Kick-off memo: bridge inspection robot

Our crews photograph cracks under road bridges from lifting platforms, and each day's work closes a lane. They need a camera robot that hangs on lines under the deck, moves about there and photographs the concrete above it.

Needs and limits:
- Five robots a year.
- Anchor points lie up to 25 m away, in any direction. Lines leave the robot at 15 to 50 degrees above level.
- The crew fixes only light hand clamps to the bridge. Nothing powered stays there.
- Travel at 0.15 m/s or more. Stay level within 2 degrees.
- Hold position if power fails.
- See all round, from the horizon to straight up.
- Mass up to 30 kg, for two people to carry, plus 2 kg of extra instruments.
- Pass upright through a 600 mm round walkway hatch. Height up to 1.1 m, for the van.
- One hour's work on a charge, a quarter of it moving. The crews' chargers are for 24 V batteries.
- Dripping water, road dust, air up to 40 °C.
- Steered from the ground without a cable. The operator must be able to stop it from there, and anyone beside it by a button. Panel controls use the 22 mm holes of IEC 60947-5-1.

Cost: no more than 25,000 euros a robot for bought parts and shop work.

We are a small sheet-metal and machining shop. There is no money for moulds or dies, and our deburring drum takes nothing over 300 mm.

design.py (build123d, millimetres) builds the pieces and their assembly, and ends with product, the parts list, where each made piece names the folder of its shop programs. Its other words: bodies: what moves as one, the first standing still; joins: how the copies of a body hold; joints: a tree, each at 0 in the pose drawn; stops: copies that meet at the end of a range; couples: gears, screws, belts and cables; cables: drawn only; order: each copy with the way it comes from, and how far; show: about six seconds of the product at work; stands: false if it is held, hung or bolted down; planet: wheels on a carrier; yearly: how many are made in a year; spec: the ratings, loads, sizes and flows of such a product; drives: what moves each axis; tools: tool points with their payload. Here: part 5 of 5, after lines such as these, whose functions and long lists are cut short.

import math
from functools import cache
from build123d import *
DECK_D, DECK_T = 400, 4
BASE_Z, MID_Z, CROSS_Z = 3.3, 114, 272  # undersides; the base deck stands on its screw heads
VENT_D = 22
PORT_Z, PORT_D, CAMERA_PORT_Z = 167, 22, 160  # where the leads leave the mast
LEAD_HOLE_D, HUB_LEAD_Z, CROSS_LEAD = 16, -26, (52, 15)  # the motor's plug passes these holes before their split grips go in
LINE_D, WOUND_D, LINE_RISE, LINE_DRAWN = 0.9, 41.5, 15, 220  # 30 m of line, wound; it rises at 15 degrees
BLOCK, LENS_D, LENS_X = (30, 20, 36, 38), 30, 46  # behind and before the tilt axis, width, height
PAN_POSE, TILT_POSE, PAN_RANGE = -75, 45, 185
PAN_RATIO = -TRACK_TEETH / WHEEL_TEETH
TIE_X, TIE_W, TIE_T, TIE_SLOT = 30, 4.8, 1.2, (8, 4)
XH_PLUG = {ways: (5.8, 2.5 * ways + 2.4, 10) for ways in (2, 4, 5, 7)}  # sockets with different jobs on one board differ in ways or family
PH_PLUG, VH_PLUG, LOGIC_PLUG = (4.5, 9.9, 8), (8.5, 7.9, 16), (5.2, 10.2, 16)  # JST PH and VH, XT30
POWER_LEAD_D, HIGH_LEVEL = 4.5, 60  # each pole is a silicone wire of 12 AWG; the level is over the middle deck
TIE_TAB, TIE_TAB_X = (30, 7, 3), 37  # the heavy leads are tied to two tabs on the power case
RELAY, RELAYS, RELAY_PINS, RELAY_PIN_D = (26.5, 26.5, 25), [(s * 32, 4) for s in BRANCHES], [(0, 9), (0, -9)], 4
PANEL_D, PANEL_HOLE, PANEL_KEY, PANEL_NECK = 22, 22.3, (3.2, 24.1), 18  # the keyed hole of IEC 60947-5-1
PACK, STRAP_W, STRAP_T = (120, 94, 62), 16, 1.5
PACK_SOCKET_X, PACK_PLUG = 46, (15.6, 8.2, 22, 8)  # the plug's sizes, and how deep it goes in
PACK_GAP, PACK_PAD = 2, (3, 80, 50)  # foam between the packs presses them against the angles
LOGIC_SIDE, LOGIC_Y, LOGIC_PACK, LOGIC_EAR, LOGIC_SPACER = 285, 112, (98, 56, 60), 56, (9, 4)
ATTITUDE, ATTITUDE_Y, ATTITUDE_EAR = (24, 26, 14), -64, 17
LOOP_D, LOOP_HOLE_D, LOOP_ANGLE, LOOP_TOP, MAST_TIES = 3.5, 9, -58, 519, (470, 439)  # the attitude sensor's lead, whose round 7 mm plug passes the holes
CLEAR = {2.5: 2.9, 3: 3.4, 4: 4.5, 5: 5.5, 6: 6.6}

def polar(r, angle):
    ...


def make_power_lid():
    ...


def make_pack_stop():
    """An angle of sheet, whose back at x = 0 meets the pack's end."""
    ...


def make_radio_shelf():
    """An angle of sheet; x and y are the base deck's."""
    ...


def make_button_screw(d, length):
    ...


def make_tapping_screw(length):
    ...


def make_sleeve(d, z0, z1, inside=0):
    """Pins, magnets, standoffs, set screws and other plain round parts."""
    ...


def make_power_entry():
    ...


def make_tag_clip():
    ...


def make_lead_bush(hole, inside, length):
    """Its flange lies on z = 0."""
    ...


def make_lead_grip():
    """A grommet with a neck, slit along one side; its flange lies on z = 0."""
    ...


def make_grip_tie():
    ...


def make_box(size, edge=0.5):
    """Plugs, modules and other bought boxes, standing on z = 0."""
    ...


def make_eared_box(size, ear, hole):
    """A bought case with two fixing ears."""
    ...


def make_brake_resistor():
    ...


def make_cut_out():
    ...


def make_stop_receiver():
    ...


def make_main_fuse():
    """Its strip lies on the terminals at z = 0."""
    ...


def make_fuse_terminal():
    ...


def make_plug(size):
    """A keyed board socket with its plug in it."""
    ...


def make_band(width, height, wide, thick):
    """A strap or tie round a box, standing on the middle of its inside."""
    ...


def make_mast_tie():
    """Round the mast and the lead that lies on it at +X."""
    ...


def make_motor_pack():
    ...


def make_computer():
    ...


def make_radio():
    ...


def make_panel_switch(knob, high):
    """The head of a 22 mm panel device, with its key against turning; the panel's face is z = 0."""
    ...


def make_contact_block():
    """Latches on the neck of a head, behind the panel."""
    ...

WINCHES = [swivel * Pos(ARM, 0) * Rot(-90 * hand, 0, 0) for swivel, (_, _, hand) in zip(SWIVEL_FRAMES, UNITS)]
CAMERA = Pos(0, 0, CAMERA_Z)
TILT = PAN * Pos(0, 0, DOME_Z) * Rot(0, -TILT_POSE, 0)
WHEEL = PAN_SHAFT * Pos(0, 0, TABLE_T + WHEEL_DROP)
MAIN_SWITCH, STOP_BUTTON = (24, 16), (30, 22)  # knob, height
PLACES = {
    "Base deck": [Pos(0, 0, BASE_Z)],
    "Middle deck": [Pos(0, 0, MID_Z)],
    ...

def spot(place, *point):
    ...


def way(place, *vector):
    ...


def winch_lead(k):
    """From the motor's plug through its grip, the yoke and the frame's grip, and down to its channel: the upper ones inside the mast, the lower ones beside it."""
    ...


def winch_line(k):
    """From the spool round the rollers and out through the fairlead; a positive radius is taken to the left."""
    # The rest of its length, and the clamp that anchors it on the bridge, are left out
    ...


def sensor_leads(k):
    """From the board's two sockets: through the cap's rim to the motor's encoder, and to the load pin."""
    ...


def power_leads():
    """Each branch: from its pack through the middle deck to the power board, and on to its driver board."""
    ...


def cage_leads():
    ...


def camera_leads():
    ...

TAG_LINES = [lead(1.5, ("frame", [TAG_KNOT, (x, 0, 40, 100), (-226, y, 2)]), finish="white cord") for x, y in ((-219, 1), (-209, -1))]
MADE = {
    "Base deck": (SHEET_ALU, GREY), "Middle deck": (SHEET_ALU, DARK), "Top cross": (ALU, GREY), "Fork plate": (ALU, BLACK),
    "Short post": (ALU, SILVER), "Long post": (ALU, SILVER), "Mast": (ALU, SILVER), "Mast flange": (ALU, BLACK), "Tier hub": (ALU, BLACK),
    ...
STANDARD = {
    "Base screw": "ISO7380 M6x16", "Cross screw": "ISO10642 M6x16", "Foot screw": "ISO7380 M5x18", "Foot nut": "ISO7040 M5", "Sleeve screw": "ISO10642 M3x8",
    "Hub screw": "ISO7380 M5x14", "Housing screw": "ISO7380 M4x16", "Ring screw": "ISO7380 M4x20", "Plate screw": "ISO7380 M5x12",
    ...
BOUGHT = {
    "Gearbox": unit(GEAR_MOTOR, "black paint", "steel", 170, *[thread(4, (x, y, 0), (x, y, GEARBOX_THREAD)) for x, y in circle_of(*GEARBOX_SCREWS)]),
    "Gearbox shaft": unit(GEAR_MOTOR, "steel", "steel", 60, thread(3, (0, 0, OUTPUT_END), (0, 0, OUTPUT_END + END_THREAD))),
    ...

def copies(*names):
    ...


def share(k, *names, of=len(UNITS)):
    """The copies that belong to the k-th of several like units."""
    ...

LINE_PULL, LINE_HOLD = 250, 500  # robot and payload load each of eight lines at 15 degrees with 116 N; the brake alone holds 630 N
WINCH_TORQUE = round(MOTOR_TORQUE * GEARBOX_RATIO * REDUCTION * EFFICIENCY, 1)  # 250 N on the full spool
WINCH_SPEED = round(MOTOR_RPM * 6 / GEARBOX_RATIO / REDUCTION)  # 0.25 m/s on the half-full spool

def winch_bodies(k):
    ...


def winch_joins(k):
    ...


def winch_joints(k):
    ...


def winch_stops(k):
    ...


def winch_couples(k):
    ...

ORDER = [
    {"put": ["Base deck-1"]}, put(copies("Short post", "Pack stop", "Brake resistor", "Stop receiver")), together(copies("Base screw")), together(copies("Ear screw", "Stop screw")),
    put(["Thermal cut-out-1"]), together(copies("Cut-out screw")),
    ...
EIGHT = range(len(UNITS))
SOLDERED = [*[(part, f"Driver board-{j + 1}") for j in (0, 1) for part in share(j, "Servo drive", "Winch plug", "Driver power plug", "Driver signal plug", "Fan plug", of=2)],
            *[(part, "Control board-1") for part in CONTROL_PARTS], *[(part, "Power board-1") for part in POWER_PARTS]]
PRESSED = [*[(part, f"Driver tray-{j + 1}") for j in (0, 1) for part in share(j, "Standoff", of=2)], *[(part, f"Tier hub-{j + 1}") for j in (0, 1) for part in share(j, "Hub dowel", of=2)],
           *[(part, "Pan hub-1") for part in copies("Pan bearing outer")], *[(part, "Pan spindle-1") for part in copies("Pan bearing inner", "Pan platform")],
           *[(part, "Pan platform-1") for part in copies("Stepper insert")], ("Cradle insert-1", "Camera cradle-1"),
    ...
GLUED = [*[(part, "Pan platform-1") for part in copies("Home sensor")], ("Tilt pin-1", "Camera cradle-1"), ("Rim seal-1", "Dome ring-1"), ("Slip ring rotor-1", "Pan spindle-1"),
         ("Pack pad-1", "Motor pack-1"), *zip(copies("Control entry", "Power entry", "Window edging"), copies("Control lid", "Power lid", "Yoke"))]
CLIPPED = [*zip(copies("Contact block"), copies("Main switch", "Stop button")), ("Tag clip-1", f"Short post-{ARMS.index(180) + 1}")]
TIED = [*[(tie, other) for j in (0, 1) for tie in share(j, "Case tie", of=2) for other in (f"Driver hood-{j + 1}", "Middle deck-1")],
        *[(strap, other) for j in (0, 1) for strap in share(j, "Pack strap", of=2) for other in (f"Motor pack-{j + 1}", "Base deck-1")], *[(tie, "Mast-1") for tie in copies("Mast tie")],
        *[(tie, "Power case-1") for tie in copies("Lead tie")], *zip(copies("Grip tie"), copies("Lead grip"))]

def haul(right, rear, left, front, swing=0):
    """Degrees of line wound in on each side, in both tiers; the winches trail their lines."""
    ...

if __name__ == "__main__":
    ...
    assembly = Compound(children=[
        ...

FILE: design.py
        PLACES["Panel plug"][0] * make_plug(XH_PLUG[4]),  # Panel plug-1
        PLACES["Receiver plug"][0] * make_plug(PH_PLUG),  # Receiver plug-1
        PLACES["Cut-out plug"][0] * make_plug(XH_PLUG[2]),  # Cut-out plug-1
        *[place * make_box(RELAY) for place in PLACES["Contactor"]],  # Contactor
        *[place * make_fuse_terminal() for place in PLACES["Fuse terminal"]],  # Fuse terminal
        *[place * make_main_fuse() for place in PLACES["Main fuse"]],  # Main fuse
        *[place * make_button_screw(5, 6) for place in PLACES["Fuse screw"]],  # Fuse screw
        PLACES["Power entry"][0] * make_power_entry(),  # Power entry-1
        PLACES["Power lid"][0] * make_power_lid(),  # Power lid-1
        PLACES["Main switch"][0] * make_panel_switch(*MAIN_SWITCH),  # Main switch-1
        PLACES["Stop button"][0] * make_panel_switch(*STOP_BUTTON),  # Stop button-1
        *[place * make_sleeve(PANEL_D + 6, -4, 0, PANEL_D) for place in PLACES["Panel nut"]],  # Panel nut
        *[place * make_contact_block() for place in PLACES["Contact block"]],  # Contact block
        *[place * make_button_screw(4, 8) for place in PLACES["Case screw"]],  # Case screw
        *[place * make_tapping_screw(9.5) for place in PLACES["Case board screw"]],  # Case board screw
        *[place * make_tapping_screw(9.5) for place in PLACES["Lid screw"]],  # Lid screw
        PLACES["Computer"][0] * make_computer(),  # Computer-1
        *[place * make_button_screw(4, 10) for place in PLACES["Computer screw"]],  # Computer screw
        *[place * make_motor_pack() for place in PLACES["Motor pack"]],  # Motor pack
        *[place * make_box(PACK_PLUG[:3]) for place in PLACES["Pack plug"]],  # Pack plug
        *[place * make_band(PACK[1], PACK[2] + DECK_T, STRAP_W, STRAP_T) for place in PLACES["Pack strap"]],  # Pack strap
        *[place * make_pack_stop() for place in PLACES["Pack stop"]],  # Pack stop
        PLACES["Pack pad"][0] * make_box(PACK_PAD),  # Pack pad-1
        *[place * make_button_screw(4, 6) for place in PLACES["Stop screw"]],  # Stop screw
        PLACES["Logic pack"][0] * make_eared_box(LOGIC_PACK, LOGIC_EAR, CLEAR[4]),  # Logic pack-1
        *[place * make_sleeve(LOGIC_SPACER[0], -LOGIC_SPACER[1], 0, CLEAR[4]) for place in PLACES["Pack spacer"]],  # Pack spacer
        *[place * make_button_screw(4, 10) for place in PLACES["Pack screw"]],  # Pack screw
        PLACES["Brake resistor"][0] * make_brake_resistor(),  # Brake resistor-1
        PLACES["Thermal cut-out"][0] * make_cut_out(),  # Thermal cut-out-1
        *[place * make_button_screw(3, 6) for place in PLACES["Cut-out screw"]],  # Cut-out screw
        PLACES["Stop receiver"][0] * make_stop_receiver(),  # Stop receiver-1
        *[place * make_button_screw(4, 6) for place in PLACES["Ear screw"]],  # Ear screw
        PLACES["Radio shelf"][0] * make_radio_shelf(),  # Radio shelf-1
        *[place * make_button_screw(4, 8) for place in PLACES["Shelf screw"]],  # Shelf screw
        PLACES["Radio"][0] * make_radio(),  # Radio-1
        *[place * make_button_screw(4, 10) for place in PLACES["Radio screw"]],  # Radio screw
        PLACES["Attitude sensor"][0] * make_eared_box(ATTITUDE, ATTITUDE_EAR, CLEAR[3]),  # Attitude sensor-1
        *[place * make_button_screw(3, 8) for place in PLACES["Attitude screw"]],  # Attitude screw
        *[place * make_lead_grip() for place in PLACES["Lead grip"]],  # Lead grip
        *[place * make_grip_tie() for place in PLACES["Grip tie"]],  # Grip tie
        PLACES["Lead bush"][0] * make_lead_bush(LEAD_HOLE_D, 11, 8),  # Lead bush-1
        *[place * make_lead_bush(LOOP_HOLE_D, 4, 7) for place in PLACES["Small bush"]],  # Small bush
        *[place * make_lead_bush(PORT_D, 18, 6) for place in PLACES["Port bush"]],  # Port bush
        *[place * make_lead_bush(VENT_D, 18, 5) for place in PLACES["Deck bush"]],  # Deck bush
        *[place * make_band(TIE_TAB[0], TIE_TAB[2] + POWER_LEAD_D, TIE_W, TIE_T) for place in PLACES["Lead tie"]],  # Lead tie
        *[place * make_mast_tie() for place in PLACES["Mast tie"]],  # Mast tie
        PLACES["Tag clip"][0] * make_tag_clip(),  # Tag clip-1
    ])

product = {
    "name": "Eight-wire bridge inspection robot",
    "yearly": 5,
    "pieces": {**{name: {"folder": name.lower().replace(" ", "_"), "material": material, "finish": finish} for name, (material, finish) in MADE.items()},
               **{name: {"bought": size} for name, size in STANDARD.items()}, **BOUGHT},
    "bodies": {
        "frame": ["Base deck-1"],
        **{name: members for k in EIGHT for name, members in winch_bodies(k).items()},
        "pan": copies("Pan platform", "Pan spindle", "Pan bearing inner", "Slip ring rotor", "Home sensor", "Stepper", "Stepper insert", "Stepper screw", "Tilt bearing outer", "Camera board", "Camera board screw",
                      "Shroud", "Shroud screw"),
        "pan wheel": ["Stepper shaft-1", *copies("Pan wheel", "Wheel set screw")],
        "tilt": ["Stepper shaft-2", *copies("Camera cradle", "Cradle insert", "Cradle set screw", "Camera block", "Block screw", "Tilt pin", "Tilt bearing inner")],
    },
    "joins": [*[join for k in EIGHT for join in winch_joins(k)], *[[*pair, how] for pairs, how in ((SOLDERED, "solder"), (PRESSED, "press"), (TIED, "tie"), (GLUED, "glue"), (CLIPPED, "clamp"))
                                                                  for pair in pairs]],

    "joints": [
        *[joint for k in EIGHT for joint in winch_joints(k)],
        {"name": "pan", "type": "hinge", "on": "frame", "moves": "pan", "at": CAMERA.position, "axis": (0, 0, 1), "range": [-PAN_RANGE, PAN_RANGE]},
        {"name": "pan wheel", "type": "hinge", "on": "pan", "moves": "pan wheel", "at": WHEEL.position, "axis": way(WHEEL, 0, 0, 1), "range": [PAN_RANGE * PAN_RATIO, -PAN_RANGE * PAN_RATIO]},
        {"name": "tilt", "type": "hinge", "on": "pan", "moves": "tilt", "at": TILT.position, "axis": way(TILT, 0, -1, 0), "range": [-TILT_POSE, 90 - TILT_POSE]},
    ],
    "stops": [*[stop for k in EIGHT for stop in winch_stops(k)], {"joint": "tilt", "at": -TILT_POSE, "between": ["Camera cradle-1", "Pan platform-1"]}],
    "couples": [*[couple for k in EIGHT for couple in winch_couples(k)],
                {"follows": "pan", "drive": "pan wheel", "ratio": 1 / PAN_RATIO, "between": ["Pan track-1", "Pan wheel-1"], "planet": True}],
    "drives": [
        *[{"joint": f"spool {k + 1}", "by": share(k, "Motor stator", "Motor rotor"), "rated": WINCH_TORQUE, "peak": 1.6 * WINCH_TORQUE, "speed": WINCH_SPEED, "brake": True} for k in EIGHT],
        {"joint": "pan wheel", "by": ["Stepper-1", "Stepper shaft-1"], "rated": 0.045, "peak": 0.06, "speed": round(-90 * PAN_RATIO)},  # 0.15 N m and 90 degrees a second at the pan axis
        {"joint": "tilt", "by": ["Stepper-2", "Stepper shaft-2"], "rated": 0.045, "peak": 0.06, "speed": 90},
    ],
    "tools": [{"on": "Camera block-1", "at": spot(TILT, LENS_X, 0, 0), "payload_kg": 0}, {"on": "Base deck-1", "at": (0, 0, BASE_Z), "payload_kg": 2}],
    # Rails. Motor: two branches that are never joined. Each is a 24 V 40 A pack, a 40 A fuse on 85 A terminals, a 70 A contactor and one driver board, wired with 12 AWG:
    #   four winches draw 20.8 A rated and 33.2 A at the peak, brakes included. The rails are precharged through a PTC before the contactors close.
    #   Control: 24 V from either pack through a 3 A fuse and a diode, then in series the main switch, the stop button, the radio stop's contacts, the resistor's cut-out,
    #   both coils and the control board's watchdog switch. The radio stop's receiver is fed from the main switch, and keeps its contacts closed only while it hears
    #   the operator's transmitter with its button out. The transmitter stays on the ground, and is left out.
    #   Brakes and fan: 24 V, 1.25 A, from a 3 A regulator behind a 2 A fuse on each driver board; a pack under 24 V is passed through, and the robot lands at 22.4 V.
    #   Logic: the third 24 V pack, through the control board's fuse and its 12 V 3 A converter to the computer, on from it to the radio, and behind 1 A to the servo drives. When that pack runs down,
    #   a 10.5 V 3 A converter behind the main switch takes over from the motor packs. The control board measures all three packs.
    #   5 V: 2 A from the computer to the camera, 1 A on the control board, and from each servo drive to its winch's sensors.
    # Each winch's motor (4.9 A, 8 A peak), brake (0.3 A) and encoder: its servo drive and the brake switch beside it, by the screened 11-core winch lead.
    #   The encoder is absolute over 65536 turns without a battery, so rotor angle and line length are known at every start.
    # Each load pin and length encoder: the sensor board in the reel cap, whose lead joins the winch lead at the encoder, to the drive's two analogue inputs.
    # Drives and attitude sensor: CAN from the control board. Brake resistor: the power board's chopper, behind 8 A; its cut-out has a lead of its own to that board.
    # Stop button, radio stop, cut-out or watchdog opens both contactors, takes the drives' torque off and opens the brakes' common switch, so that all brakes close
    #   even while a falling load drives the motors and keeps their rail alive. The drives' logic stays on.
    # Camera: one lead from the computer up the mast and through the slip ring to the camera board, which microsteps both steppers and reads their home sensors and the block.
    # Leads of several cores are drawn as one, and the plugs at the computer, radio, logic pack and small boards are left off
    "cables": [*map(winch_lead, EIGHT), *[wire for k in EIGHT for wire in sensor_leads(k)], *power_leads(), *cage_leads(), *camera_leads(), *map(winch_line, EIGHT), *TAG_LINES],
    "order": ORDER,
    "show": [
        {"move": {**haul(720, 720, 720, 720), "tilt": 40}, "seconds": 1.5},
        {"move": {**haul(1400, 1400, 0, 0, 28), "pan wheel": 150 * PAN_RATIO}, "seconds": 1.5},
        {"move": {**haul(-200, -200, 1200, 1200, 45), "pan wheel": -120 * PAN_RATIO, "tilt": -35}, "seconds": 2.5},
        {"move": {**haul(0, 0, 0, 0), "pan wheel": 0, "tilt": 0}, "seconds": 1.8},
    ],
    "stands": False,
    "spec": {"grams": 20000,
             "volts": 24,
             "loads": [{"on": "Spool-5", "newtons": LINE_HOLD, "way": way(WINCHES[4], *polar(1, -LINE_RISE))}, {"joint": "spool 5", "newton_metres": WINCH_TORQUE * LINE_HOLD / LINE_PULL},
                       {"joint": "swivel 5", "newtons": 200}]},
}
